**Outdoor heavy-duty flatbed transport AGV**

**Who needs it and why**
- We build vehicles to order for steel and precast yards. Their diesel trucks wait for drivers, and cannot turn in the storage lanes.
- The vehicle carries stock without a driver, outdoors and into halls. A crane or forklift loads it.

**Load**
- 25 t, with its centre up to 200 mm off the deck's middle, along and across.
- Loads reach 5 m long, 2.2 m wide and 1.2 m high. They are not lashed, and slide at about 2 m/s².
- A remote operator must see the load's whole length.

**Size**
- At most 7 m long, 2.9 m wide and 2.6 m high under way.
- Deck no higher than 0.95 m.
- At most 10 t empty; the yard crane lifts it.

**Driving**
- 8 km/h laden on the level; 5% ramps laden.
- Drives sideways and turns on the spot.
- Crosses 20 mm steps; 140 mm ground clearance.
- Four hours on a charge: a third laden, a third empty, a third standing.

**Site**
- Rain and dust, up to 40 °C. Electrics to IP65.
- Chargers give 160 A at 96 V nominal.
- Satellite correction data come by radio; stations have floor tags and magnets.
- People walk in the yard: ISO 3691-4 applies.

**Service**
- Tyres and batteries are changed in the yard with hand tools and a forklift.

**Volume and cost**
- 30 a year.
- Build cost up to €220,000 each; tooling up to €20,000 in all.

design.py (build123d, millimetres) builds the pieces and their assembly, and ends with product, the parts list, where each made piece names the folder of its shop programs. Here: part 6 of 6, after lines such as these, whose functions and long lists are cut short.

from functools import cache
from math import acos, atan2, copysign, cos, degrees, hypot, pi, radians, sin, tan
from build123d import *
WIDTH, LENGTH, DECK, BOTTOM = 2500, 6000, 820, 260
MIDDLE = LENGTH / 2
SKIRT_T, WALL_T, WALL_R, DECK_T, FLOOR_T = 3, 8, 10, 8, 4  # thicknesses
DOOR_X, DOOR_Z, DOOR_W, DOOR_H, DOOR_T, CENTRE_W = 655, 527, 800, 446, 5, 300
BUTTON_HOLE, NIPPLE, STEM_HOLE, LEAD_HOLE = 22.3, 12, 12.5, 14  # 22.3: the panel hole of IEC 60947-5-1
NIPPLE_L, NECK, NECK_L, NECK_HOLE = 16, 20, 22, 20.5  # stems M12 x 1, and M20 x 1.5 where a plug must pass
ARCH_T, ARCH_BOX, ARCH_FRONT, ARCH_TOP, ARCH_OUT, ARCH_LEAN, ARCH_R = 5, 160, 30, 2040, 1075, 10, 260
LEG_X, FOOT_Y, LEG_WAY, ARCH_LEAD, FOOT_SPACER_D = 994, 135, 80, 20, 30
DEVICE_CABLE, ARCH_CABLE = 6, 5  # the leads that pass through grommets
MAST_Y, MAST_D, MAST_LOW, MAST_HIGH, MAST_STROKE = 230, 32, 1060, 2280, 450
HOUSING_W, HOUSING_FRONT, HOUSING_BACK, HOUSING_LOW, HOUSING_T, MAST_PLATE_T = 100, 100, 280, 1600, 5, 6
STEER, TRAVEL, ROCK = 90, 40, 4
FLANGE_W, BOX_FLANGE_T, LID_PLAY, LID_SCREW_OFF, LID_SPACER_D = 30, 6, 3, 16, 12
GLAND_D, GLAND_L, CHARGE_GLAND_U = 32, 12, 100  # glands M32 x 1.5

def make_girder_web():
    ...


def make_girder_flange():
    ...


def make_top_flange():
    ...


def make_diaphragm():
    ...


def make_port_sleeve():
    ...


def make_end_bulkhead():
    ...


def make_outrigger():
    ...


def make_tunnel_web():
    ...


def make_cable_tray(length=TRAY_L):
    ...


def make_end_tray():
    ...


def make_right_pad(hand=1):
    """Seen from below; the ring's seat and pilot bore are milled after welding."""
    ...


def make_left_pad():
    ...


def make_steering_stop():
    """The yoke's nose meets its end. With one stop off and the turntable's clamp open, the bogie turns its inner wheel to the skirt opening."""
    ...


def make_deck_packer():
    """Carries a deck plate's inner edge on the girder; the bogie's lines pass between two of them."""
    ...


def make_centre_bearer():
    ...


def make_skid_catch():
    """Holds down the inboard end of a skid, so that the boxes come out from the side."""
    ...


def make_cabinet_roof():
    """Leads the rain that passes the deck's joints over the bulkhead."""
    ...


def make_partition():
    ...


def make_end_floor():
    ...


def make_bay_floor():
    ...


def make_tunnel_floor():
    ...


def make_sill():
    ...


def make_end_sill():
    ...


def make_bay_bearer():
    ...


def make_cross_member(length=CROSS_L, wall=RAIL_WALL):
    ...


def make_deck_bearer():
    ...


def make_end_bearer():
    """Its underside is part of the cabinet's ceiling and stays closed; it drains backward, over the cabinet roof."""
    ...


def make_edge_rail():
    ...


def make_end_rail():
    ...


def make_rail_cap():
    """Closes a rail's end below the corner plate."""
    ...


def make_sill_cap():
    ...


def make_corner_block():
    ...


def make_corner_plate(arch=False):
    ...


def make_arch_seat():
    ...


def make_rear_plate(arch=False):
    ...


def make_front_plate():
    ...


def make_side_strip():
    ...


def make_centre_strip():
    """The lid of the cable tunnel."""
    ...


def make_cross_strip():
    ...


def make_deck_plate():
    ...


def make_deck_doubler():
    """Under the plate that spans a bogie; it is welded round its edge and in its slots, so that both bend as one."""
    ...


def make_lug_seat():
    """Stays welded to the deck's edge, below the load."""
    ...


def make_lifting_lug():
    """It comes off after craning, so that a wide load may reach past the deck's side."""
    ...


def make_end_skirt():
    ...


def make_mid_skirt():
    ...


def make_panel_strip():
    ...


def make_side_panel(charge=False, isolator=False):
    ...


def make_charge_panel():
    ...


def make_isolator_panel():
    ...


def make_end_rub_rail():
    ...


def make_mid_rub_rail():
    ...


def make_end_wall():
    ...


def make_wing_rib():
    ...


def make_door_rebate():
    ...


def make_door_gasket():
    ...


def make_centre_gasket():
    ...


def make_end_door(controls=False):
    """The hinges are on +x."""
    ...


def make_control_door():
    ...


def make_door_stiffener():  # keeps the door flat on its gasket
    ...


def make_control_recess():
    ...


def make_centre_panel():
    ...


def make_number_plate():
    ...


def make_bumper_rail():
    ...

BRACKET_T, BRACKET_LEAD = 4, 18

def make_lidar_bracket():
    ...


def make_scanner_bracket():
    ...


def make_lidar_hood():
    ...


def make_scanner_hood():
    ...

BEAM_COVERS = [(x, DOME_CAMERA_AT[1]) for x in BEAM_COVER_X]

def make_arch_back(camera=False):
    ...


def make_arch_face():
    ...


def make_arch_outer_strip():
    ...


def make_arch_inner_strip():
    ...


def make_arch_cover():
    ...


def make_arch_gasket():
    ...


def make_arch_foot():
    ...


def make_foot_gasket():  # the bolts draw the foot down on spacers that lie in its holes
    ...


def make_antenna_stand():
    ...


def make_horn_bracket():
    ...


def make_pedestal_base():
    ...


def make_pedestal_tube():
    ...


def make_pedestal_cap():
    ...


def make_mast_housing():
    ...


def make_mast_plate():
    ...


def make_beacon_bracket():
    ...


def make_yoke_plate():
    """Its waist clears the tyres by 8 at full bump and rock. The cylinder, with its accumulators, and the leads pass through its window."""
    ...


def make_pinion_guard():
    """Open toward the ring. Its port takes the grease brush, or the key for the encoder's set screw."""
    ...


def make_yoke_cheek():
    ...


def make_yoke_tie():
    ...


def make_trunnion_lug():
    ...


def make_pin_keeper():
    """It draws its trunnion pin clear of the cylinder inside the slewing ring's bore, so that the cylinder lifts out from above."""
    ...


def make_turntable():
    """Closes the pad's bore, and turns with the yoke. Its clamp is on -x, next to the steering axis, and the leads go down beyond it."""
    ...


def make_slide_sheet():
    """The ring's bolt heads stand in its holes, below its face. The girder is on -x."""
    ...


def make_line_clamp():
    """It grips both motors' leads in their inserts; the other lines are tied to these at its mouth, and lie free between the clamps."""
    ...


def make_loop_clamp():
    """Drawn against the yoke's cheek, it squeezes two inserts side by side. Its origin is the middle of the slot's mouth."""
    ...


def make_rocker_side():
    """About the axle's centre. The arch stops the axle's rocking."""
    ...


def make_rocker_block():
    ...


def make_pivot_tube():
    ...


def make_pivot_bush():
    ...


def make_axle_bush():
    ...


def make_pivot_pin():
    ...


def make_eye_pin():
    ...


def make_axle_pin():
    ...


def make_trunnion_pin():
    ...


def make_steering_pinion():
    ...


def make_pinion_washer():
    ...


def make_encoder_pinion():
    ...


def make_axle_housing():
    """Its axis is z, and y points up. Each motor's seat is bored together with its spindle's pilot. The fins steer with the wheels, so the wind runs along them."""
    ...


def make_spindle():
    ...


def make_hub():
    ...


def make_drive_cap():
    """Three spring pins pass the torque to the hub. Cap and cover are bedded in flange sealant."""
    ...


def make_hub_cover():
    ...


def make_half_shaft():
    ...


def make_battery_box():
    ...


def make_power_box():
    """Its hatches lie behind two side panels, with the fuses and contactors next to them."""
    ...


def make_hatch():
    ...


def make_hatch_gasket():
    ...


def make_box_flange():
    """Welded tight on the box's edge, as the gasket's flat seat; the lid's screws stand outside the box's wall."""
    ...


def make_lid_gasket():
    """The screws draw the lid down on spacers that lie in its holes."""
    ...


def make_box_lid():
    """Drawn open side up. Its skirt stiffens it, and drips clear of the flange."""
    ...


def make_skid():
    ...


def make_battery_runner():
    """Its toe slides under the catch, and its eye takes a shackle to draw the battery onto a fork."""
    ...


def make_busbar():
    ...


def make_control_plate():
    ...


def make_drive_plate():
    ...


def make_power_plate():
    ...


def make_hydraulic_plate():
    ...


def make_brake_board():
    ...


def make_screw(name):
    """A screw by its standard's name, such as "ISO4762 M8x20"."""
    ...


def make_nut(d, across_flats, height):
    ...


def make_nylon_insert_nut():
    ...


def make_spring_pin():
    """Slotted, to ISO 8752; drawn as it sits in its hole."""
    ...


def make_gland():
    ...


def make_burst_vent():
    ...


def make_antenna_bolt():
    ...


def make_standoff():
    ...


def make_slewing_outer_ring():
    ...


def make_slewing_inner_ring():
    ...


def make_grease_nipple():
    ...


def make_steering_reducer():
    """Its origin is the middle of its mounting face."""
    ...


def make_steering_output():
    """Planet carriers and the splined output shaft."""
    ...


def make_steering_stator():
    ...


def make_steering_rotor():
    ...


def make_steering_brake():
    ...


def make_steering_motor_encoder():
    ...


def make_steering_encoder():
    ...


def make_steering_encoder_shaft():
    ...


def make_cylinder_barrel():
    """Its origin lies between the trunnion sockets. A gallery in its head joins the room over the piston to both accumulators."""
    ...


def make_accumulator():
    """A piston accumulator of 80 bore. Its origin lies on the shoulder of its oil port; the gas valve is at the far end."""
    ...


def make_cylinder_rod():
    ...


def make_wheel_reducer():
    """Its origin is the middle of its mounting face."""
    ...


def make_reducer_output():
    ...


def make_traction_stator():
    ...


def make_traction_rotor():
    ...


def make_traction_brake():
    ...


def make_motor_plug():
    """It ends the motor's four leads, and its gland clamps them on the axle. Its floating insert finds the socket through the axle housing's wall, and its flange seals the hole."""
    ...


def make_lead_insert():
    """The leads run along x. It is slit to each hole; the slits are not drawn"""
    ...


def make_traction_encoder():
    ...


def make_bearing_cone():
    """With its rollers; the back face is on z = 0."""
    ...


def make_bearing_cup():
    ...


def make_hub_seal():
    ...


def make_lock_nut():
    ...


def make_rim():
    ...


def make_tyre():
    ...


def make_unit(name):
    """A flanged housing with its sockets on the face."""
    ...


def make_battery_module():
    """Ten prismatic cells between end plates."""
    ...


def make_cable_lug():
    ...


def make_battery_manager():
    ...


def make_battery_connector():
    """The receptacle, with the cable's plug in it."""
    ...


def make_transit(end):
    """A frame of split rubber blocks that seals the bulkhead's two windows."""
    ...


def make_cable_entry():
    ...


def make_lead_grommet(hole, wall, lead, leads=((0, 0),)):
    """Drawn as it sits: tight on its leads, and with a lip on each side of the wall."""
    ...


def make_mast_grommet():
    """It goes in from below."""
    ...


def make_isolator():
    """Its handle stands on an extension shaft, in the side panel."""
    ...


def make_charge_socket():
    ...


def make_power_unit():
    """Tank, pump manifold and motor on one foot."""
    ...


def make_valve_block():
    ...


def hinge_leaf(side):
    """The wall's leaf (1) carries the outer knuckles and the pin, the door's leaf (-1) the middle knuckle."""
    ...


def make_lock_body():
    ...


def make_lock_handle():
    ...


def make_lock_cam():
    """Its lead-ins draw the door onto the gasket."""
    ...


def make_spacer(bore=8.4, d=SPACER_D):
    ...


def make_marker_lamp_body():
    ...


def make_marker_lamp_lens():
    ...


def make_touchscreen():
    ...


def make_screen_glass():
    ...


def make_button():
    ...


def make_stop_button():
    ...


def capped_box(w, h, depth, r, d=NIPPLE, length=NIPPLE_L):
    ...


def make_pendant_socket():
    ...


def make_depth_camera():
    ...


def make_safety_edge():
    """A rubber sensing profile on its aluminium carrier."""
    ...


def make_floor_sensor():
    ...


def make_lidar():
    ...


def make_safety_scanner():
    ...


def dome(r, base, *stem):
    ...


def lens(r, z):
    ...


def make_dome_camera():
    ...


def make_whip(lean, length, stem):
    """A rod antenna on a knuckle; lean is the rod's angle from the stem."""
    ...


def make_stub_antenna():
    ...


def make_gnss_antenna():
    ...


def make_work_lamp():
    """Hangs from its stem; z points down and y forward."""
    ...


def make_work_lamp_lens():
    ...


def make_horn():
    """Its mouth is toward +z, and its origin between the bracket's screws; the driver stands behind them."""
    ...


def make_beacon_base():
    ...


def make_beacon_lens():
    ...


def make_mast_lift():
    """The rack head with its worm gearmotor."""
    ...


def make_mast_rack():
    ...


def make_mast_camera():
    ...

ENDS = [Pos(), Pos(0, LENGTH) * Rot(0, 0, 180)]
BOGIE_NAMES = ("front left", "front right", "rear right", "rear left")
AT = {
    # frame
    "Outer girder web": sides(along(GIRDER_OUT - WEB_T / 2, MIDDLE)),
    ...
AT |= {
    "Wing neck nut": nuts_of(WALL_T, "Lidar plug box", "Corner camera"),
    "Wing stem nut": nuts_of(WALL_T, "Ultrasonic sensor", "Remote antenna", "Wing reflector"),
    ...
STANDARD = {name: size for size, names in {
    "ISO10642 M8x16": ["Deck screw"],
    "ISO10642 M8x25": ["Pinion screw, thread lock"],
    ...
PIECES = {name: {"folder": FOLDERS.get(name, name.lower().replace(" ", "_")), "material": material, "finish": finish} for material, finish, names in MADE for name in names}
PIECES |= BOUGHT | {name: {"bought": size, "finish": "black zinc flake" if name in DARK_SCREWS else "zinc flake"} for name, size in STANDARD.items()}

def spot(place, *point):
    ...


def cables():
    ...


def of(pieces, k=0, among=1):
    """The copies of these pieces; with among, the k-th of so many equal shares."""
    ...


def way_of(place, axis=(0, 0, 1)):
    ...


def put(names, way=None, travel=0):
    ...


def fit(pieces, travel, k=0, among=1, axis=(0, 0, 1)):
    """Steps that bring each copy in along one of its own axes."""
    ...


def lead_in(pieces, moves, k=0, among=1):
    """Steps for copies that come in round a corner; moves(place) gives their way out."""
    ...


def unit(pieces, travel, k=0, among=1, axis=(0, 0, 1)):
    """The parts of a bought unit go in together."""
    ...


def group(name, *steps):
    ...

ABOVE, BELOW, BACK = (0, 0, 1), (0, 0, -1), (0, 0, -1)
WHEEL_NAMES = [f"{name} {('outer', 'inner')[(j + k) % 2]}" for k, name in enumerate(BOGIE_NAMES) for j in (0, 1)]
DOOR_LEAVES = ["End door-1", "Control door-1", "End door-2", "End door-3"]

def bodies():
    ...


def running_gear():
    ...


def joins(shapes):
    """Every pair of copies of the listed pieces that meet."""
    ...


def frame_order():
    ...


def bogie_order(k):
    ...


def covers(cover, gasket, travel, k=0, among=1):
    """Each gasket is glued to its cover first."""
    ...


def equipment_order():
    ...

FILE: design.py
def arch_order():
    ahead = (0, -1, 0)
    steps = group("pedestal", put(of("Pedestal base")), fit("Pedestal tube", 50), fit("Pedestal cap", 50), fit("Top lidar", 50), fit("Top lidar screw", 200))
    steps += group("mast", put(of("Mast housing")), fit("Mast plate", 50), fit("Beacon bracket", 50, axis=ahead), fit("Beacon screw, thread lock", 100), fit("Beacon grommet", 100),
                   unit(["Beacon base", "Beacon lens"], 100), fit("Beacon nut", 20), unit(["Mast lift", "Mast rack"], 800, axis=BELOW), fit("Lift screw", 30))
    steps += group("load camera", put(of("Mast camera")), fit("Jam nut", 30, axis=BELOW))

    def through_hand_hole(p):
        x, z = min(BEAM_COVERS, key=lambda at: abs(at[0] - p.position.X))
        free = spot(p, 0, 0, 22)
        return [way_of(p, (0, 0, 22)), (x - free.X, 0, z - free.Z), (0, 250, 0)]

    steps += group("arch", put(of("Arch back")), put(of("Arch outer strip"), ahead, 200), put(of("Arch inner strip"), ahead, 200), put(of("Arch face"), ahead, 50),
                   put(of("Arch foot"), BELOW, 50), fit("Mast grommet", 20), put(["@mast"], BELOW, 500), fit("Mast plate screw", 30), put(["@load camera"], ABOVE, 30),
                   fit("Antenna grommet", 20), put(["@pedestal"], ABOVE, 50),
                   *(fit(piece, 30) for piece in ("Pedestal screw", "Antenna stand", "Stand screw", "Satellite antenna", "Antenna bolt", "Stub antenna", "Whip antenna", "Horn grommet")),
                   fit("Horn bracket", 50, axis=BELOW), fit("Horn bracket screw", 30), fit("Horn", 200), fit("Horn screw", 20), unit(["Dome camera", "Dome camera lens"], 30),
                   *(unit(["Work lamp", "Work lamp lens"], 30, k, 2) for k in (0, 1)), lead_in(["Arch neck nut", "Arch stem nut"], through_hand_hole),
                   covers("Arch cover", "Arch gasket", 20), fit("Arch cover screw", 20))
    return steps + fit("Foot gasket", 20) + fit("Foot spacer", 20) + put(["@arch"], ABOVE, 100) + fit("Foot bolt", 55)


def through_door(place):
    """Off its stem, to the middle of the nearest door's opening, and out."""
    free, end = spot(place, 0, 0, 25), ENDS[place.position.Y > MIDDLE]
    middle = spot(end, 0, 200, DOOR_Z) + Vector(copysign(DOOR_X, free.X), 0, 0)
    return [way_of(place, (0, 0, 25)), [round(c, 1) for c in middle - free], way_of(end, (0, -400, 0))]

def cover_order():
    steps = [step for piece in ("Lidar hood", "Scanner hood", "Lidar bracket", "Scanner bracket", "Bracket screw", "Bracket grommet", "Corner lidar", "Safety scanner", "Scanner screw")
             for step in fit(piece, 20 if piece.endswith(("screw", "grommet")) else 160, axis=(0, -1, 0) if piece in ("Corner lidar", "Safety scanner") else ABOVE)]
    for piece in ("Lidar plug box", "Ultrasonic sensor", "Remote antenna", "Wing reflector", "Breather", "Floor sensor", "Floor sensor screw", "Door gasket", "Centre gasket", "Spacer"):
        steps += fit(piece, 40)
    steps += [step for k in (0, 1) for step in unit(["Corner camera", "Corner camera lens"], 40, k, 2)]
    steps += lead_in(["Wing neck nut", "Wing stem nut", "Breather nut"], through_door)
    steps += fit("Bumper rail", 100, axis=(0, -1, 0)) + fit("Safety edge", 100)
    steps += lead_in(["Bumper screw", "Bumper grommet"], lambda p: [way_of(p, (0, 0, 60)), (0, 0, 200), way_of(p, (0, 0, -400))])
    for k in range(4):
        mine, out = lambda piece, travel: fit(piece, travel, k, 4), (1, -1, -1, 1)[k]
        steps += group(f"end skirt {k + 1}", put(of("End skirt", k, 4)), mine("Emergency stop button", 60), mine("Stop button nut", 60),
                       *(mine(piece, 20) for piece in ("Side marker lamp", "Side lamp nut", "Side reflector", "Reflector nut")))
        steps += put([f"@end skirt {k + 1}"], (out, 0, 0), 100)
    for k, out in enumerate((1, -1)):
        steps += group(f"mid skirt {k + 1}", put(of("Mid skirt", k, 2)), fit("Panel strip", 50, k, 2, BACK)) + put([f"@mid skirt {k + 1}"], (out, 0, 0), 100)
    steps += group("charge panel", put(of("Charge panel")), fit("Charge socket", 70), fit("Socket screw", 30), fit("Socket nut", 30)) + put(["@charge panel"], (1, 0, 0), 70)
    for pieces in ("Skirt screw, thread lock", ["Side panel", "Isolator panel"], "Side panel screw, thread lock", ["End rub rail", "Mid rub rail"], "Rub rail screw"):
        steps += fit(pieces, 70)
    for k, door in enumerate(DOOR_LEAVES):
        mine = lambda piece, travel: fit(piece, travel, k, 4)
        controls = [fit("Control recess", 50, axis=BACK), unit(["Touchscreen", "Screen glass"], 100), fit("Screen screw", 50), fit("Push button", 100), fit("Pendant socket", 50),
                    fit("Button nut", 60)] if door in of("Control door") else []
        steps += group(f"door {k + 1}", put([door]), put(of("Door stiffener", k, 4), way_of(AT["Lock body"][k], BACK), 50), *controls,
                       *(unit(["Wall hinge leaf", "Door hinge leaf"], 30, n, 8) for n in (2 * k, 2 * k + 1)), mine("Door hinge screw", 20),
                       unit(["Lock body", "Lock handle"], 40, k, 4), mine("Lock nut M22", 30), unit(["End lamp", "End lamp lens"], 30, k, 4), mine("Lamp screw", 30))
        steps += put([f"@door {k + 1}"], way_of(AT["Lock body"][k]), 120)
    steps += fit("Wall hinge screw", 20)
    for piece, inward in (("Lock cam", -1), ("Cam screw, thread lock", 1)):  # through the centre opening
        steps += lead_in(piece, lambda p: [way_of(p, (0, 0, 130 * inward)), (-p.position.X, 0, 0), way_of(p, (0, 0, -400 * inward))])
    for k in (0, 1):
        steps += group(f"centre panel {k + 1}", put(of("Centre panel", k, 2)), fit("Depth camera", 40, k, 2), fit("Depth camera nut", 30, k, 2))
        steps += put([f"@centre panel {k + 1}"], way_of(AT["Centre panel"][k]), 40)
    plates = of("Deck plate")
    for n, (plate, doubler) in enumerate(zip(plates[:2] + plates[-2:], of("Deck doubler")), 1):
        steps += group(f"bogie plate {n}", put([plate]), put([doubler], BELOW, 20)) + put([f"@bogie plate {n}"], ABOVE, 40)
    steps += put(plates[2:-2], ABOVE, 40)
    for piece in ("Centre panel screw", "Number plate", "Centre strip", "Deck screw", "Deck plug, thread lock"):
        steps += fit(piece, 40)
    return steps + fit("Lifting lug", 60) + fit("Lug bolt", 60)


def order():
    steps = frame_order()
    for k, name in enumerate(BOGIE_NAMES):
        steps += bogie_order(k) + put([f"@{name} bogie"], BELOW, 650) + fit("Outer ring bolt", 120, k, 4)
    for piece in ("Turntable", "Turntable screw, thread lock", "Slide sheet", "Yoke clamp insert", "Frame clamp insert", "Yoke clamp", "Frame clamp",
                  "Yoke clamp screw, thread lock", "Frame clamp screw, thread lock"):
        steps += fit(piece, 80)
    return steps + equipment_order() + arch_order() + cover_order()


def all_bogies(axis, *values):
    return {f"{name} {axis}": values[k % len(values)] for k, name in enumerate(BOGIE_NAMES)}


def copies(name, piece):
    return [place * piece for place in AT[name]]


if __name__ == "__main__":
    assembly = Compound(children=[
        *copies("Outer girder web", make_girder_web()),  # Outer girder web
        *copies("Inner girder web", make_girder_web()),  # Inner girder web
        *copies("Bottom flange", make_girder_flange()),  # Bottom flange
        *copies("Top flange", make_top_flange()),  # Top flange
        *copies("Diaphragm", make_diaphragm()),  # Diaphragm
        *copies("Port sleeve", make_port_sleeve()),  # Port sleeve
        *copies("Tunnel web", make_tunnel_web()),  # Tunnel web
        *copies("Cable tray", make_cable_tray()),  # Cable tray
        *copies("End tray", make_end_tray()),  # End tray
        *copies("End bulkhead", make_end_bulkhead()),  # End bulkhead
        *copies("Outrigger", make_outrigger()),  # Outrigger
        *copies("Left pad", make_left_pad()),  # Left pad
        *copies("Right pad", make_right_pad()),  # Right pad
        *copies("Steering stop", make_steering_stop()),  # Steering stop
        *copies("Stop screw", make_screw(STANDARD["Stop screw"])),  # Stop screw
        *copies("Skid catch", make_skid_catch()),  # Skid catch
        *copies("Cabinet roof", make_cabinet_roof()),  # Cabinet roof
        *copies("Partition", make_partition()),  # Partition
        *copies("End floor", make_end_floor()),  # End floor
        *copies("Bay floor", make_bay_floor()),  # Bay floor
        *copies("Tunnel floor", make_tunnel_floor()),  # Tunnel floor
        *copies("Sill", make_sill()),  # Sill
        *copies("End sill", make_end_sill()),  # End sill
        *copies("Sill cap", make_sill_cap()),  # Sill cap
        *copies("Bay bearer", make_bay_bearer()),  # Bay bearer
        *copies("Cross member", make_cross_member()),  # Cross member
        *copies("Deck bearer", make_deck_bearer()),  # Deck bearer
        *copies("End bearer", make_end_bearer()),  # End bearer
        *copies("Deck packer", make_deck_packer()),  # Deck packer
        *copies("Centre bearer", make_centre_bearer()),  # Centre bearer
        *copies("Edge rail", make_edge_rail()),  # Edge rail
        *copies("End rail", make_end_rail()),  # End rail
        *copies("Rail cap", make_rail_cap()),  # Rail cap
        *copies("End wall", make_end_wall()),  # End wall
        *copies("Wing rib", make_wing_rib()),  # Wing rib
        *copies("Door rebate", make_door_rebate()),  # Door rebate
        *copies("Corner block", make_corner_block()),  # Corner block
        *copies("Arch seat", make_arch_seat()),  # Arch seat
        *copies("Corner plate", make_corner_plate()),  # Corner plate
        *copies("Front plate", make_front_plate()),  # Front plate
        *copies("Rear plate", make_rear_plate()),  # Rear plate
        *copies("Side strip", make_side_strip()),  # Side strip
        *copies("Centre strip", make_centre_strip()),  # Centre strip
        *copies("Cross strip", make_cross_strip()),  # Cross strip
        *copies("Lug seat", make_lug_seat()),  # Lug seat
        *copies("Lifting lug", make_lifting_lug()),  # Lifting lug
        *copies("Lug bolt", make_screw(STANDARD["Lug bolt"])),  # Lug bolt
        *copies("Deck plate", make_deck_plate()),  # Deck plate
        *copies("Deck doubler", make_deck_doubler()),  # Deck doubler
        *copies("Deck screw", make_screw(STANDARD["Deck screw"])),  # Deck screw
        *copies("Deck plug, thread lock", make_screw(STANDARD["Deck plug, thread lock"])),  # Deck plug, thread lock
        *copies("Yoke plate", make_yoke_plate()),  # Yoke plate
        *copies("Yoke cheek", make_yoke_cheek()),  # Yoke cheek
        *copies("Yoke tie", make_yoke_tie()),  # Yoke tie
        *copies("Trunnion lug", make_trunnion_lug()),  # Trunnion lug
        *copies("Pinion guard", make_pinion_guard()),  # Pinion guard
        *copies("Rocker side", make_rocker_side()),  # Rocker side
        *copies("Rocker block", make_rocker_block()),  # Rocker block
        *copies("Pivot tube", make_pivot_tube()),  # Pivot tube
        *copies("Pivot bush", make_pivot_bush()),  # Pivot bush
        *copies("Axle bush", make_axle_bush()),  # Axle bush
        *copies("Pivot pin", make_pivot_pin()),  # Pivot pin
        *copies("Eye pin", make_eye_pin()),  # Eye pin
        *copies("Axle pin", make_axle_pin()),  # Axle pin
        *copies("Trunnion pin", make_trunnion_pin()),  # Trunnion pin
        *copies("Pin keeper", make_pin_keeper()),  # Pin keeper
        *copies("Keeper screw, thread lock", make_screw(STANDARD["Keeper screw, thread lock"])),  # Keeper screw, thread lock
        *copies("Turntable", make_turntable()),  # Turntable
        *copies("Turntable screw, thread lock", make_screw(STANDARD["Turntable screw, thread lock"])),  # Turntable screw, thread lock
        *copies("Slide sheet", make_slide_sheet()),  # Slide sheet
        *copies("Yoke clamp", make_line_clamp()),  # Yoke clamp
        *copies("Frame clamp", make_line_clamp()),  # Frame clamp
        *copies("Yoke clamp screw, thread lock", make_screw(STANDARD["Yoke clamp screw, thread lock"])),  # Yoke clamp screw, thread lock
        *copies("Frame clamp screw, thread lock", make_screw(STANDARD["Frame clamp screw, thread lock"])),  # Frame clamp screw, thread lock
        *copies("Yoke clamp insert", make_lead_insert()),  # Yoke clamp insert
        *copies("Frame clamp insert", make_lead_insert()),  # Frame clamp insert
        *copies("Loop clamp", make_loop_clamp()),  # Loop clamp
        *copies("Loop clamp insert", make_lead_insert()),  # Loop clamp insert
        *copies("Loop clamp screw, thread lock", make_screw(STANDARD["Loop clamp screw, thread lock"])),  # Loop clamp screw, thread lock
        *copies("Pivot pin screw, thread lock", make_screw(STANDARD["Pivot pin screw, thread lock"])),  # Pivot pin screw, thread lock
        *copies("Eye pin screw, thread lock", make_screw(STANDARD["Eye pin screw, thread lock"])),  # Eye pin screw, thread lock
        *copies("Axle pin screw, thread lock", make_screw(STANDARD["Axle pin screw, thread lock"])),  # Axle pin screw, thread lock
        *copies("Pivot grease nipple", make_grease_nipple()),  # Pivot grease nipple
        *copies("Axle grease nipple", make_grease_nipple()),  # Axle grease nipple
        *copies("Cylinder barrel", make_cylinder_barrel()),  # Cylinder barrel
        *copies("Soft accumulator", make_accumulator()),  # Soft accumulator
        *copies("Stiff accumulator", make_accumulator()),  # Stiff accumulator
        *copies("Cylinder rod", make_cylinder_rod()),  # Cylinder rod
        *copies("Slewing outer ring", make_slewing_outer_ring()),  # Slewing outer ring
        *copies("Slewing inner ring", make_slewing_inner_ring()),  # Slewing inner ring
        *copies("Outer ring bolt", make_screw(STANDARD["Outer ring bolt"])),  # Outer ring bolt
        *copies("Inner ring screw", make_screw(STANDARD["Inner ring screw"])),  # Inner ring screw
        *copies("Steering reducer", make_steering_reducer()),  # Steering reducer
        *copies("Steering stator", make_steering_stator()),  # Steering stator
        *copies("Steering rotor", make_steering_rotor()),  # Steering rotor
        *copies("Steering brake", make_steering_brake()),  # Steering brake
        *copies("Steering motor encoder", make_steering_motor_encoder()),  # Steering motor encoder
        *copies("Steering output", make_steering_output()),  # Steering output
        *copies("Steering reducer screw, thread lock", make_screw(STANDARD["Steering reducer screw, thread lock"])),  # Steering reducer screw, thread lock
        *copies("Steering pinion", make_steering_pinion()),  # Steering pinion
        *copies("Pinion washer", make_pinion_washer()),  # Pinion washer
        *copies("Pinion screw, thread lock", make_screw(STANDARD["Pinion screw, thread lock"])),  # Pinion screw, thread lock
        *copies("Steering encoder", make_steering_encoder()),  # Steering encoder
        *copies("Steering encoder shaft", make_steering_encoder_shaft()),  # Steering encoder shaft
        *copies("Encoder screw, thread lock", make_screw(STANDARD["Encoder screw, thread lock"])),  # Encoder screw, thread lock
        *copies("Encoder pinion", make_encoder_pinion()),  # Encoder pinion
        *copies("Set screw, thread lock", make_screw(STANDARD["Set screw, thread lock"])),  # Set screw, thread lock
        *copies("Axle housing", make_axle_housing()),  # Axle housing
        *copies("Motor plug", make_motor_plug()),  # Motor plug
        *copies("Motor plug screw, thread lock", make_screw(STANDARD["Motor plug screw, thread lock"])),  # Motor plug screw, thread lock
        *copies("Wheel reducer", make_wheel_reducer()),  # Wheel reducer
        *copies("Reducer output", make_reducer_output()),  # Reducer output
        *copies("Traction stator", make_traction_stator()),  # Traction stator
        *copies("Traction rotor", make_traction_rotor()),  # Traction rotor
        *copies("Traction brake", make_traction_brake()),  # Traction brake
        *copies("Traction encoder", make_traction_encoder()),  # Traction encoder
        *copies("Spindle", make_spindle()),  # Spindle
        *copies("Hub", make_hub()),  # Hub
        *copies("Gearmotor screw", make_screw(STANDARD["Gearmotor screw"])),  # Gearmotor screw
        *copies("Spindle screw", make_screw(STANDARD["Spindle screw"])),  # Spindle screw
        *copies("Hub seal", make_hub_seal()),  # Hub seal
        *copies("Inner bearing cone", make_bearing_cone()),  # Inner bearing cone
        *copies("Inner bearing cup", make_bearing_cup()),  # Inner bearing cup
        *copies("Outer bearing cone", make_bearing_cone()),  # Outer bearing cone
        *copies("Outer bearing cup", make_bearing_cup()),  # Outer bearing cup
        *copies("Lock nut", make_lock_nut()),  # Lock nut
        *copies("Half shaft", make_half_shaft()),  # Half shaft
        *copies("Drive cap", make_drive_cap()),  # Drive cap
        *copies("Hub cover", make_hub_cover()),  # Hub cover
        *copies("Cap pin", make_spring_pin()),  # Cap pin
        *copies("Cap screw, thread lock", make_screw(STANDARD["Cap screw, thread lock"])),  # Cap screw, thread lock
        *copies("Wheel bolt, thread lock", make_screw(STANDARD["Wheel bolt, thread lock"])),  # Wheel bolt, thread lock
        *copies("Rim", make_rim()),  # Rim
        *copies("Tyre", make_tyre()),  # Tyre
        *copies("Battery box", make_battery_box()),  # Battery box
        *copies("Power box", make_power_box()),  # Power box
        *copies("Skid", make_skid()),  # Skid
        *copies("Battery runner", make_battery_runner()),  # Battery runner
        *copies("Box bolt", make_screw(STANDARD["Box bolt"])),  # Box bolt
        *copies("Runner bolt", make_screw(STANDARD["Runner bolt"])),  # Runner bolt
        *copies("Box lid", make_box_lid()),  # Box lid
        *copies("Lid gasket", make_lid_gasket()),  # Lid gasket
        *copies("Box flange", make_box_flange()),  # Box flange
        *copies("Lid spacer", make_spacer(6.4, LID_SPACER_D)),  # Lid spacer
        *copies("Lid screw, thread lock", make_screw(STANDARD["Lid screw, thread lock"])),  # Lid screw, thread lock
        *copies("Box breather", dome(10, 2)),  # Box breather
        *copies("Burst vent", make_burst_vent()),  # Burst vent
        *copies("Battery connector", make_battery_connector()),  # Battery connector
        *copies("Connector screw", make_screw(STANDARD["Connector screw"])),  # Connector screw
        *copies("Connector nut", make_nylon_insert_nut()),  # Connector nut
        *copies("Cable entry", make_cable_entry()),  # Cable entry
        *copies("Entry screw", make_screw(STANDARD["Entry screw"])),  # Entry screw
        *copies("Entry nut", make_nylon_insert_nut()),  # Entry nut
        *copies("Charge gland", make_gland()),  # Charge gland
        *copies("Gland nut", make_nut(GLAND_D, 36, 6)),  # Gland nut
        *copies("Hatch gasket", make_hatch_gasket()),  # Hatch gasket
        *copies("Hatch", make_hatch()),  # Hatch
        *copies("Hatch screw", make_screw(STANDARD["Hatch screw"])),  # Hatch screw
        *copies("Battery module", make_battery_module()),  # Battery module
        *copies("Battery manager", make_battery_manager()),  # Battery manager
        *copies("Module screw, thread lock", make_screw(STANDARD["Module screw, thread lock"])),  # Module screw, thread lock
        *copies("Busbar", make_busbar()),  # Busbar
        *copies("Cable lug", make_cable_lug()),  # Cable lug
        *copies("Pole screw", make_screw(STANDARD["Pole screw"])),  # Pole screw
        *copies("Power plate", make_power_plate()),  # Power plate
        *copies("Power plate screw", make_screw(STANDARD["Power plate screw"])),  # Power plate screw
        *copies("Isolator", make_isolator()),  # Isolator
        *copies("Isolator screw", make_screw(STANDARD["Isolator screw"])),  # Isolator screw
        *copies("Hydraulic plate", make_hydraulic_plate()),  # Hydraulic plate
        *copies("Hydraulic power unit", make_power_unit()),  # Hydraulic power unit
        *copies("Valve block", make_valve_block()),  # Valve block
        *copies("Hydraulics screw, thread lock", make_screw(STANDARD["Hydraulics screw, thread lock"])),  # Hydraulics screw, thread lock
        *copies("Control plate", make_control_plate()),  # Control plate
        *copies("Drive plate", make_drive_plate()),  # Drive plate
        *copies("Plate screw", make_screw(STANDARD["Plate screw"])),  # Plate screw
        *copies("Navigation computer", make_unit("Navigation computer")),  # Navigation computer
        *copies("Vehicle controller", make_unit("Vehicle controller")),  # Vehicle controller
        *copies("Safety controller", make_unit("Safety controller")),  # Safety controller
        *copies("Satellite receiver", make_unit("Satellite receiver")),  # Satellite receiver
        *copies("Ethernet switch", make_unit("Ethernet switch")),  # Ethernet switch
        *copies("Router", make_unit("Router")),  # Router
        *copies("Remote receiver", make_unit("Remote receiver")),  # Remote receiver
        *copies("Terminal block", make_unit("Terminal block")),  # Terminal block
        *copies("Lidar interface", make_unit("Lidar interface")),  # Lidar interface
        *copies("Safety relay", make_unit("Safety relay")),  # Safety relay
        *copies("Traction controller", make_unit("Traction controller")),  # Traction controller
        *copies("Steering drive", make_unit("Steering drive")),  # Steering drive
        *copies("Fuse block", make_unit("Fuse block")),  # Fuse block
        *copies("Towing relay", make_unit("Towing relay")),  # Towing relay
        *copies("Battery bar", make_unit("Battery bar")),  # Battery bar
        *copies("Main fuse", make_unit("Main fuse")),  # Main fuse
        *copies("Contactor", make_unit("Contactor")),  # Contactor
        *copies("Precharge unit", make_unit("Precharge unit")),  # Precharge unit
        *copies("Branch fuse box", make_unit("Branch fuse box")),  # Branch fuse box
        *copies("Converter", make_unit("Converter")),  # Converter
        *copies("Auxiliary fuse", make_unit("Auxiliary fuse")),  # Auxiliary fuse
        *copies("Charge fuse", make_unit("Charge fuse")),  # Charge fuse
        *copies("Charge contactor", make_unit("Charge contactor")),  # Charge contactor
        *copies("Inertial unit", make_unit("Inertial unit")),  # Inertial unit
        *copies("Rear safety module", make_unit("Rear safety module")),  # Rear safety module
        *copies("Front transit", make_transit(0)),  # Front transit
        *copies("Rear transit", make_transit(1)),  # Rear transit
        *copies("Transit screw", make_screw(STANDARD["Transit screw"])),  # Transit screw
        *copies("Breather", dome(10, 2)),  # Breather
        *copies("Standoff", make_standoff()),  # Standoff
        *copies("Brake board", make_brake_board()),  # Brake board
        *copies("Board screw", make_screw(STANDARD["Board screw"])),  # Board screw
        *copies("End skirt", make_end_skirt()),  # End skirt
        *copies("Mid skirt", make_mid_skirt()),  # Mid skirt
        *copies("Skirt screw, thread lock", make_screw(STANDARD["Skirt screw, thread lock"])),  # Skirt screw, thread lock
        *copies("Panel strip", make_panel_strip()),  # Panel strip
        *copies("Side panel", make_side_panel()),  # Side panel
        *copies("Isolator panel", make_isolator_panel()),  # Isolator panel
        *copies("Charge panel", make_charge_panel()),  # Charge panel
        *copies("Side panel screw, thread lock", make_screw(STANDARD["Side panel screw, thread lock"])),  # Side panel screw, thread lock
        *copies("Charge socket", make_charge_socket()),  # Charge socket
        *copies("Socket screw", make_screw(STANDARD["Socket screw"])),  # Socket screw
        *copies("Socket nut", make_nylon_insert_nut()),  # Socket nut
        *copies("End rub rail", make_end_rub_rail()),  # End rub rail
        *copies("Mid rub rail", make_mid_rub_rail()),  # Mid rub rail
        *copies("Rub rail screw", make_screw(STANDARD["Rub rail screw"])),  # Rub rail screw
        *copies("Emergency stop button", make_stop_button()),  # Emergency stop button
        *copies("Stop button nut", make_nut(22, 27, 5)),  # Stop button nut
        *copies("Side marker lamp", capped_box(34, 88, 14, 8, length=10)),  # Side marker lamp
        *copies("Side reflector", capped_box(40, 80, 8, 6, length=10)),  # Side reflector
        *copies("Side lamp nut", make_nut(NIPPLE, 18, 6)),  # Side lamp nut
        *copies("Reflector nut", make_nut(NIPPLE, 18, 6)),  # Reflector nut
        *copies("End door", make_end_door()),  # End door
        *copies("Control door", make_control_door()),  # Control door
        *copies("Door stiffener", make_door_stiffener()),  # Door stiffener
        *copies("Door gasket", make_door_gasket()),  # Door gasket
        *copies("Wall hinge leaf", hinge_leaf(1)),  # Wall hinge leaf
        *copies("Door hinge leaf", hinge_leaf(-1)),  # Door hinge leaf
        *copies("Wall hinge screw", make_screw(STANDARD["Wall hinge screw"])),  # Wall hinge screw
        *copies("Door hinge screw", make_screw(STANDARD["Door hinge screw"])),  # Door hinge screw
        *copies("Lock body", make_lock_body()),  # Lock body
        *copies("Lock handle", make_lock_handle()),  # Lock handle
        *copies("Lock nut M22", make_nut(22, 27, 5)),  # Lock nut M22
        *copies("Lock cam", make_lock_cam()),  # Lock cam
        *copies("Cam screw, thread lock", make_screw(STANDARD["Cam screw, thread lock"])),  # Cam screw, thread lock
        *copies("End lamp", make_marker_lamp_body()),  # End lamp
        *copies("End lamp lens", make_marker_lamp_lens()),  # End lamp lens
        *copies("Lamp screw", make_screw(STANDARD["Lamp screw"])),  # Lamp screw
        *copies("Control recess", make_control_recess()),  # Control recess
        *copies("Touchscreen", make_touchscreen()),  # Touchscreen
        *copies("Screen glass", make_screen_glass()),  # Screen glass
        *copies("Screen screw", make_screw(STANDARD["Screen screw"])),  # Screen screw
        *copies("Push button", make_button()),  # Push button
        *copies("Button nut", make_nut(22, 27, 5)),  # Button nut
        *copies("Pendant socket", make_pendant_socket()),  # Pendant socket
        *copies("Centre panel", make_centre_panel()),  # Centre panel
        *copies("Centre gasket", make_centre_gasket()),  # Centre gasket
        *copies("Spacer", make_spacer()),  # Spacer
        *copies("Centre panel screw", make_screw(STANDARD["Centre panel screw"])),  # Centre panel screw
        *copies("Number plate", make_number_plate()),  # Number plate
        *copies("Depth camera", make_depth_camera()),  # Depth camera
        *copies("Bumper rail", make_bumper_rail()),  # Bumper rail
        *copies("Safety edge", make_safety_edge()),  # Safety edge
        *copies("Bumper screw", make_screw(STANDARD["Bumper screw"])),  # Bumper screw
        *copies("Floor sensor", make_floor_sensor()),  # Floor sensor
        *copies("Floor sensor screw", make_screw(STANDARD["Floor sensor screw"])),  # Floor sensor screw
        *copies("Lidar hood", make_lidar_hood()),  # Lidar hood
        *copies("Lidar bracket", make_lidar_bracket()),  # Lidar bracket
        *copies("Scanner hood", make_scanner_hood()),  # Scanner hood
        *copies("Scanner bracket", make_scanner_bracket()),  # Scanner bracket
        *copies("Bracket grommet", make_lead_grommet(BRACKET_LEAD, WALL_T + 2 * BRACKET_T, DEVICE_CABLE)),  # Bracket grommet
        *copies("Bumper grommet", make_lead_grommet(LEAD_HOLE, WALL_T, DEVICE_CABLE)),  # Bumper grommet
        *copies("Antenna grommet", make_lead_grommet(ARCH_LEAD, ARCH_T, ARCH_CABLE)),  # Antenna grommet
        *copies("Beacon grommet", make_lead_grommet(LEAD_HOLE, BRACKET_T + HOUSING_T, ARCH_CABLE)),  # Beacon grommet
        *copies("Horn grommet", make_lead_grommet(ARCH_LEAD, ARCH_T, ARCH_CABLE)),  # Horn grommet
        *copies("Mast grommet", make_mast_grommet()),  # Mast grommet
        *copies("Bracket screw", make_screw(STANDARD["Bracket screw"])),  # Bracket screw
        *copies("Corner lidar", make_lidar()),  # Corner lidar
        *copies("Safety scanner", make_safety_scanner()),  # Safety scanner
        *copies("Scanner screw", make_screw(STANDARD["Scanner screw"])),  # Scanner screw
        *copies("Lidar plug box", capped_box(110, 64, 22, 5, NECK, NECK_L)),  # Lidar plug box
        *copies("Corner camera", dome(33, 12, NECK, NECK_L)),  # Corner camera
        *copies("Corner camera lens", lens(8, 12 + 0.8 * 33)),  # Corner camera lens
        *copies("Ultrasonic sensor", dome(14, 16)),  # Ultrasonic sensor
        *copies("Wing reflector", capped_box(40, 80, 8, 6)),  # Wing reflector
        *copies("Remote antenna", make_whip(90, 90, 45)),  # Remote antenna
        *copies("Arch face", make_arch_face()),  # Arch face
        *copies("Arch back", make_arch_back()),  # Arch back
        *copies("Arch outer strip", make_arch_outer_strip()),  # Arch outer strip
        *copies("Arch inner strip", make_arch_inner_strip()),  # Arch inner strip
        *copies("Arch gasket", make_arch_gasket()),  # Arch gasket
        *copies("Arch cover", make_arch_cover()),  # Arch cover
        *copies("Arch cover screw", make_screw(STANDARD["Arch cover screw"])),  # Arch cover screw
        *copies("Arch foot", make_arch_foot()),  # Arch foot
        *copies("Foot gasket", make_foot_gasket()),  # Foot gasket
        *copies("Foot spacer", make_spacer(17, FOOT_SPACER_D)),  # Foot spacer
        *copies("Foot bolt", make_screw(STANDARD["Foot bolt"])),  # Foot bolt
        *copies("Antenna stand", make_antenna_stand()),  # Antenna stand
        *copies("Stand screw", make_screw(STANDARD["Stand screw"])),  # Stand screw
        *copies("Satellite antenna", make_gnss_antenna()),  # Satellite antenna
        *copies("Antenna bolt", make_antenna_bolt()),  # Antenna bolt
        *copies("Stub antenna", make_stub_antenna()),  # Stub antenna
        *copies("Whip antenna", make_whip(52, 135, 22)),  # Whip antenna
        *copies("Dome camera", make_dome_camera()),  # Dome camera
        *copies("Dome camera lens", lens(35, 56)),  # Dome camera lens
        *copies("Work lamp", make_work_lamp()),  # Work lamp
        *copies("Work lamp lens", make_work_lamp_lens()),  # Work lamp lens
        *copies("Horn bracket", make_horn_bracket()),  # Horn bracket
        *copies("Horn bracket screw", make_screw(STANDARD["Horn bracket screw"])),  # Horn bracket screw
        *copies("Horn", make_horn()),  # Horn
        *copies("Horn screw", make_screw(STANDARD["Horn screw"])),  # Horn screw
        *copies("Pedestal base", make_pedestal_base()),  # Pedestal base
        *copies("Pedestal tube", make_pedestal_tube()),  # Pedestal tube
        *copies("Pedestal cap", make_pedestal_cap()),  # Pedestal cap
        *copies("Pedestal screw", make_screw(STANDARD["Pedestal screw"])),  # Pedestal screw
        *copies("Top lidar", make_lidar()),  # Top lidar
        *copies("Top lidar screw", make_screw(STANDARD["Top lidar screw"])),  # Top lidar screw
        *copies("Mast housing", make_mast_housing()),  # Mast housing
        *copies("Beacon bracket", make_beacon_bracket()),  # Beacon bracket
        *copies("Mast plate", make_mast_plate()),  # Mast plate
        *copies("Mast plate screw", make_screw(STANDARD["Mast plate screw"])),  # Mast plate screw
        *copies("Mast lift", make_mast_lift()),  # Mast lift
        *copies("Lift screw", make_screw(STANDARD["Lift screw"])),  # Lift screw
        *copies("Mast rack", make_mast_rack()),  # Mast rack
        *copies("Mast camera", make_mast_camera()),  # Mast camera
        *copies("Jam nut", make_nut(NIPPLE, 18, 6)),  # Jam nut
        *copies("Beacon screw, thread lock", make_screw(STANDARD["Beacon screw, thread lock"])),  # Beacon screw, thread lock
        *copies("Beacon base", make_beacon_base()),  # Beacon base
        *copies("Beacon lens", make_beacon_lens()),  # Beacon lens
        *copies("Beacon nut", make_nut(NIPPLE, 18, 6)),  # Beacon nut
        *copies("Wing neck nut", make_nut(NECK, 30, 10)),  # Wing neck nut
        *copies("Wing stem nut", make_nut(NIPPLE, 18, 6)),  # Wing stem nut
        *copies("Depth camera nut", make_nut(NECK, 30, 10)),  # Depth camera nut
        *copies("Breather nut", make_nut(NIPPLE, 18, 6)),  # Breather nut
        *copies("Box breather nut", make_nut(NIPPLE, 18, 6)),  # Box breather nut
        *copies("Burst vent nut", make_nut(GLAND_D, 36, 6)),  # Burst vent nut
        *copies("Arch neck nut", make_nut(NECK, 30, 10)),  # Arch neck nut
        *copies("Arch stem nut", make_nut(NIPPLE, 18, 6)),  # Arch stem nut
        *copies("Control screw, thread lock", make_screw(STANDARD["Control screw, thread lock"])),  # Control screw, thread lock
        *copies("Centre unit screw, thread lock", make_screw(STANDARD["Centre unit screw, thread lock"])),  # Centre unit screw, thread lock
        *copies("Controller screw, thread lock", make_screw(STANDARD["Controller screw, thread lock"])),  # Controller screw, thread lock
        *copies("Steering drive screw, thread lock", make_screw(STANDARD["Steering drive screw, thread lock"])),  # Steering drive screw, thread lock
        *copies("Fuse block screw, thread lock", make_screw(STANDARD["Fuse block screw, thread lock"])),  # Fuse block screw, thread lock
        *copies("Relay screw, thread lock", make_screw(STANDARD["Relay screw, thread lock"])),  # Relay screw, thread lock
        *copies("Switchgear screw, thread lock", make_screw(STANDARD["Switchgear screw, thread lock"])),  # Switchgear screw, thread lock
        *copies("Small switchgear screw, thread lock", make_screw(STANDARD["Small switchgear screw, thread lock"])),  # Small switchgear screw, thread lock
    ])

    PAYLOAD_KG = 25000
    product = {
        "name": "Outdoor heavy-duty flatbed transport AGV",
        "yearly": 30,
        "pieces": PIECES,
        "bodies": bodies(),
        "joins": joins(assembly.children),
        **running_gear(),
        "rolls": {"along": [0, -1, 0], "wheels": [[f"{name} wheel", tyre] for name, tyre in zip(WHEEL_NAMES, of("Tyre"))]},
        "tools": [{"on": "Centre strip-1", "at": [0, MIDDLE, DECK], "payload_kg": PAYLOAD_KG}],
        "carries": [{"on": of("Deck plate"), "newtons": 9.81 * PAYLOAD_KG}],

        # 96 V, 630 A: two batteries (400 A and 120 mm2 each, on plugs) -> battery bar -> isolator -> main fuse -> two contactors in series
        #   -> branch fuse box, all on 240 mm2. All drives draw 485 A at their rating, and the wheels 655 A for seconds at their peak.
        #   The precharge unit bridges both contactors' main poles. The minus runs from bar to bar, and is isolated from the frame.
        #   Branches: front and rear fuse block (350 A, 95 mm2), hydraulic power unit (50 A, 2 x 10 mm2). Power cables are rated 125 C.
        #   Each fuse block feeds two traction controllers (160 A, 2 x 35 mm2) and two steering drives (50 A, 2 x 6 mm2).
        #   Each module's cell taps and thermistors reach its battery manager by a lead of their own.
        # Charging, 160 A: socket -> two-pole charge contactor -> charge fuse -> the main fuse's supply side, so the drives stay dead.
        #   The socket's pilot tells the safety controller of a plug, and it keeps the main contactors open. The socket is dead until the
        #   vehicle controller has the charger on the bus and the managers' consent, and it stops the current before the contactor opens.
        # 24 V, 50 A: the main fuse's supply side -> auxiliary fuse -> converter -> terminal block -> computers, radios, controllers, screen,
        #   lidar interfaces and rear module. The controls stay alive in an emergency stop, and when the main fuse blows.
        # Traction motor: three single cores of 10 mm2, and a screened lead for brake, encoder and thermistor, from its plug on the axle housing to
        #   its channel of the traction controller. All four are 8 mm chain cable, good for R60 in motion. With the plug drawn, the gearmotor slides out.
        #   From the loop clamp to the plug, a woven polyester sleeve wraps the four.
        #   In the finned axle housing it runs without a pause on the level, and gives its 4 kW for an hour (S2, 60 min), about a whole charge.
        #   The controller cuts the current back if the winding's thermistor passes 130 C.
        # Steering motor, with brake and encoder: one 12 mm hybrid cable from the steering drive; absolute encoder: 7 mm to that drive.
        # Cylinder: a DN6 hose from the valve block, which also starts the pump; its stroke sensor reports to the traction controller.
        #   The hose carries only the levelling flow, 2.4 l/min. Each cylinder springs on its own two accumulators, whether the valves are
        #   shut or not: 23 bar empty, 101 bar laden, and 129 bar (157 in a hard stop) with the load's centre 200 off both ways; relief at 250.
        #   No two cylinders are linked, so all four resist roll; by the block's pressure sensors the controller evens out the diagonals.
        # Brakes: each bogie's brake board switches their 24 V (3.3 A) into the hybrid leads, while both safety channels are on and the traction
        #   controller, once it has torque, asks for release. The safety controller reads both switches back, and tests them at each halt.
        #   For towing, 24 V from outside at the pendant socket throws the towing relays over and lifts the brakes; the drives are then barred.
        # Stop buttons, safety edges and scanners: two channels to the safety controller (at the rear through its module). It has the motors
        #   brake at 1.5 m/s2 or less, so that the load stays put (SS1), then drops the brakes, takes the torque off by its own leads to the
        #   drives, and opens each contactor by its own channel. If the ramp or the supply fails, the brakes close at once.
        #   The 24 V of the levelling valves and of the mast lift runs from the vehicle controller through both channels of the safety relay,
        #   which the safety controller drops at once and reads back: the seat valves shut, and the lift's worm holds the mast.
        # Lidars, cameras and screen: Ethernet switch. Antennas: their receivers. Lamps, horn, buttons, floor sensors: vehicle controller.
        # Cables of several cores, and hoses, are drawn as one strand each, without their ties, sleeves and plugs
        "cables": cables(),
        "order": order(),
        "show": [
            {"move": all_bogies("levelling", -TRAVEL), "seconds": 0.7},
            {"move": all_bogies("levelling", 0) | {"mast": MAST_STROKE}, "seconds": 0.8},
            {"move": {"roll": 1500}, "seconds": 1.5},
            {"move": all_bogies("steering", 25, 25, -25, -25), "seconds": 0.8},
            {"move": all_bogies("steering", STEER), "seconds": 1},
            {"move": all_bogies("steering", 0), "seconds": 1},
            {"move": {"mast": 0, "roll": 0}, "seconds": 1.5},
        ],
        # IP65 holds for the end cabinets with the arch, the three boxes, and the devices outside them. End skirts and floor sensors are bedded in
        # sealant, and so are the foot bolts and all screws that go through into these rooms; it is not drawn
        # Tunnel, bays, wheel wells and mast housing are drained wet rooms. The rated load's centre may lie 200 off the deck's middle, across and along.
        "spec": {"size": [LENGTH + 140, WIDTH + 110, 2350], "grams": 8000000, "volts": 96, "watts": 10000, "run_hours": 4, "ip": 65, "use": "vehicle, outdoor"},
    }
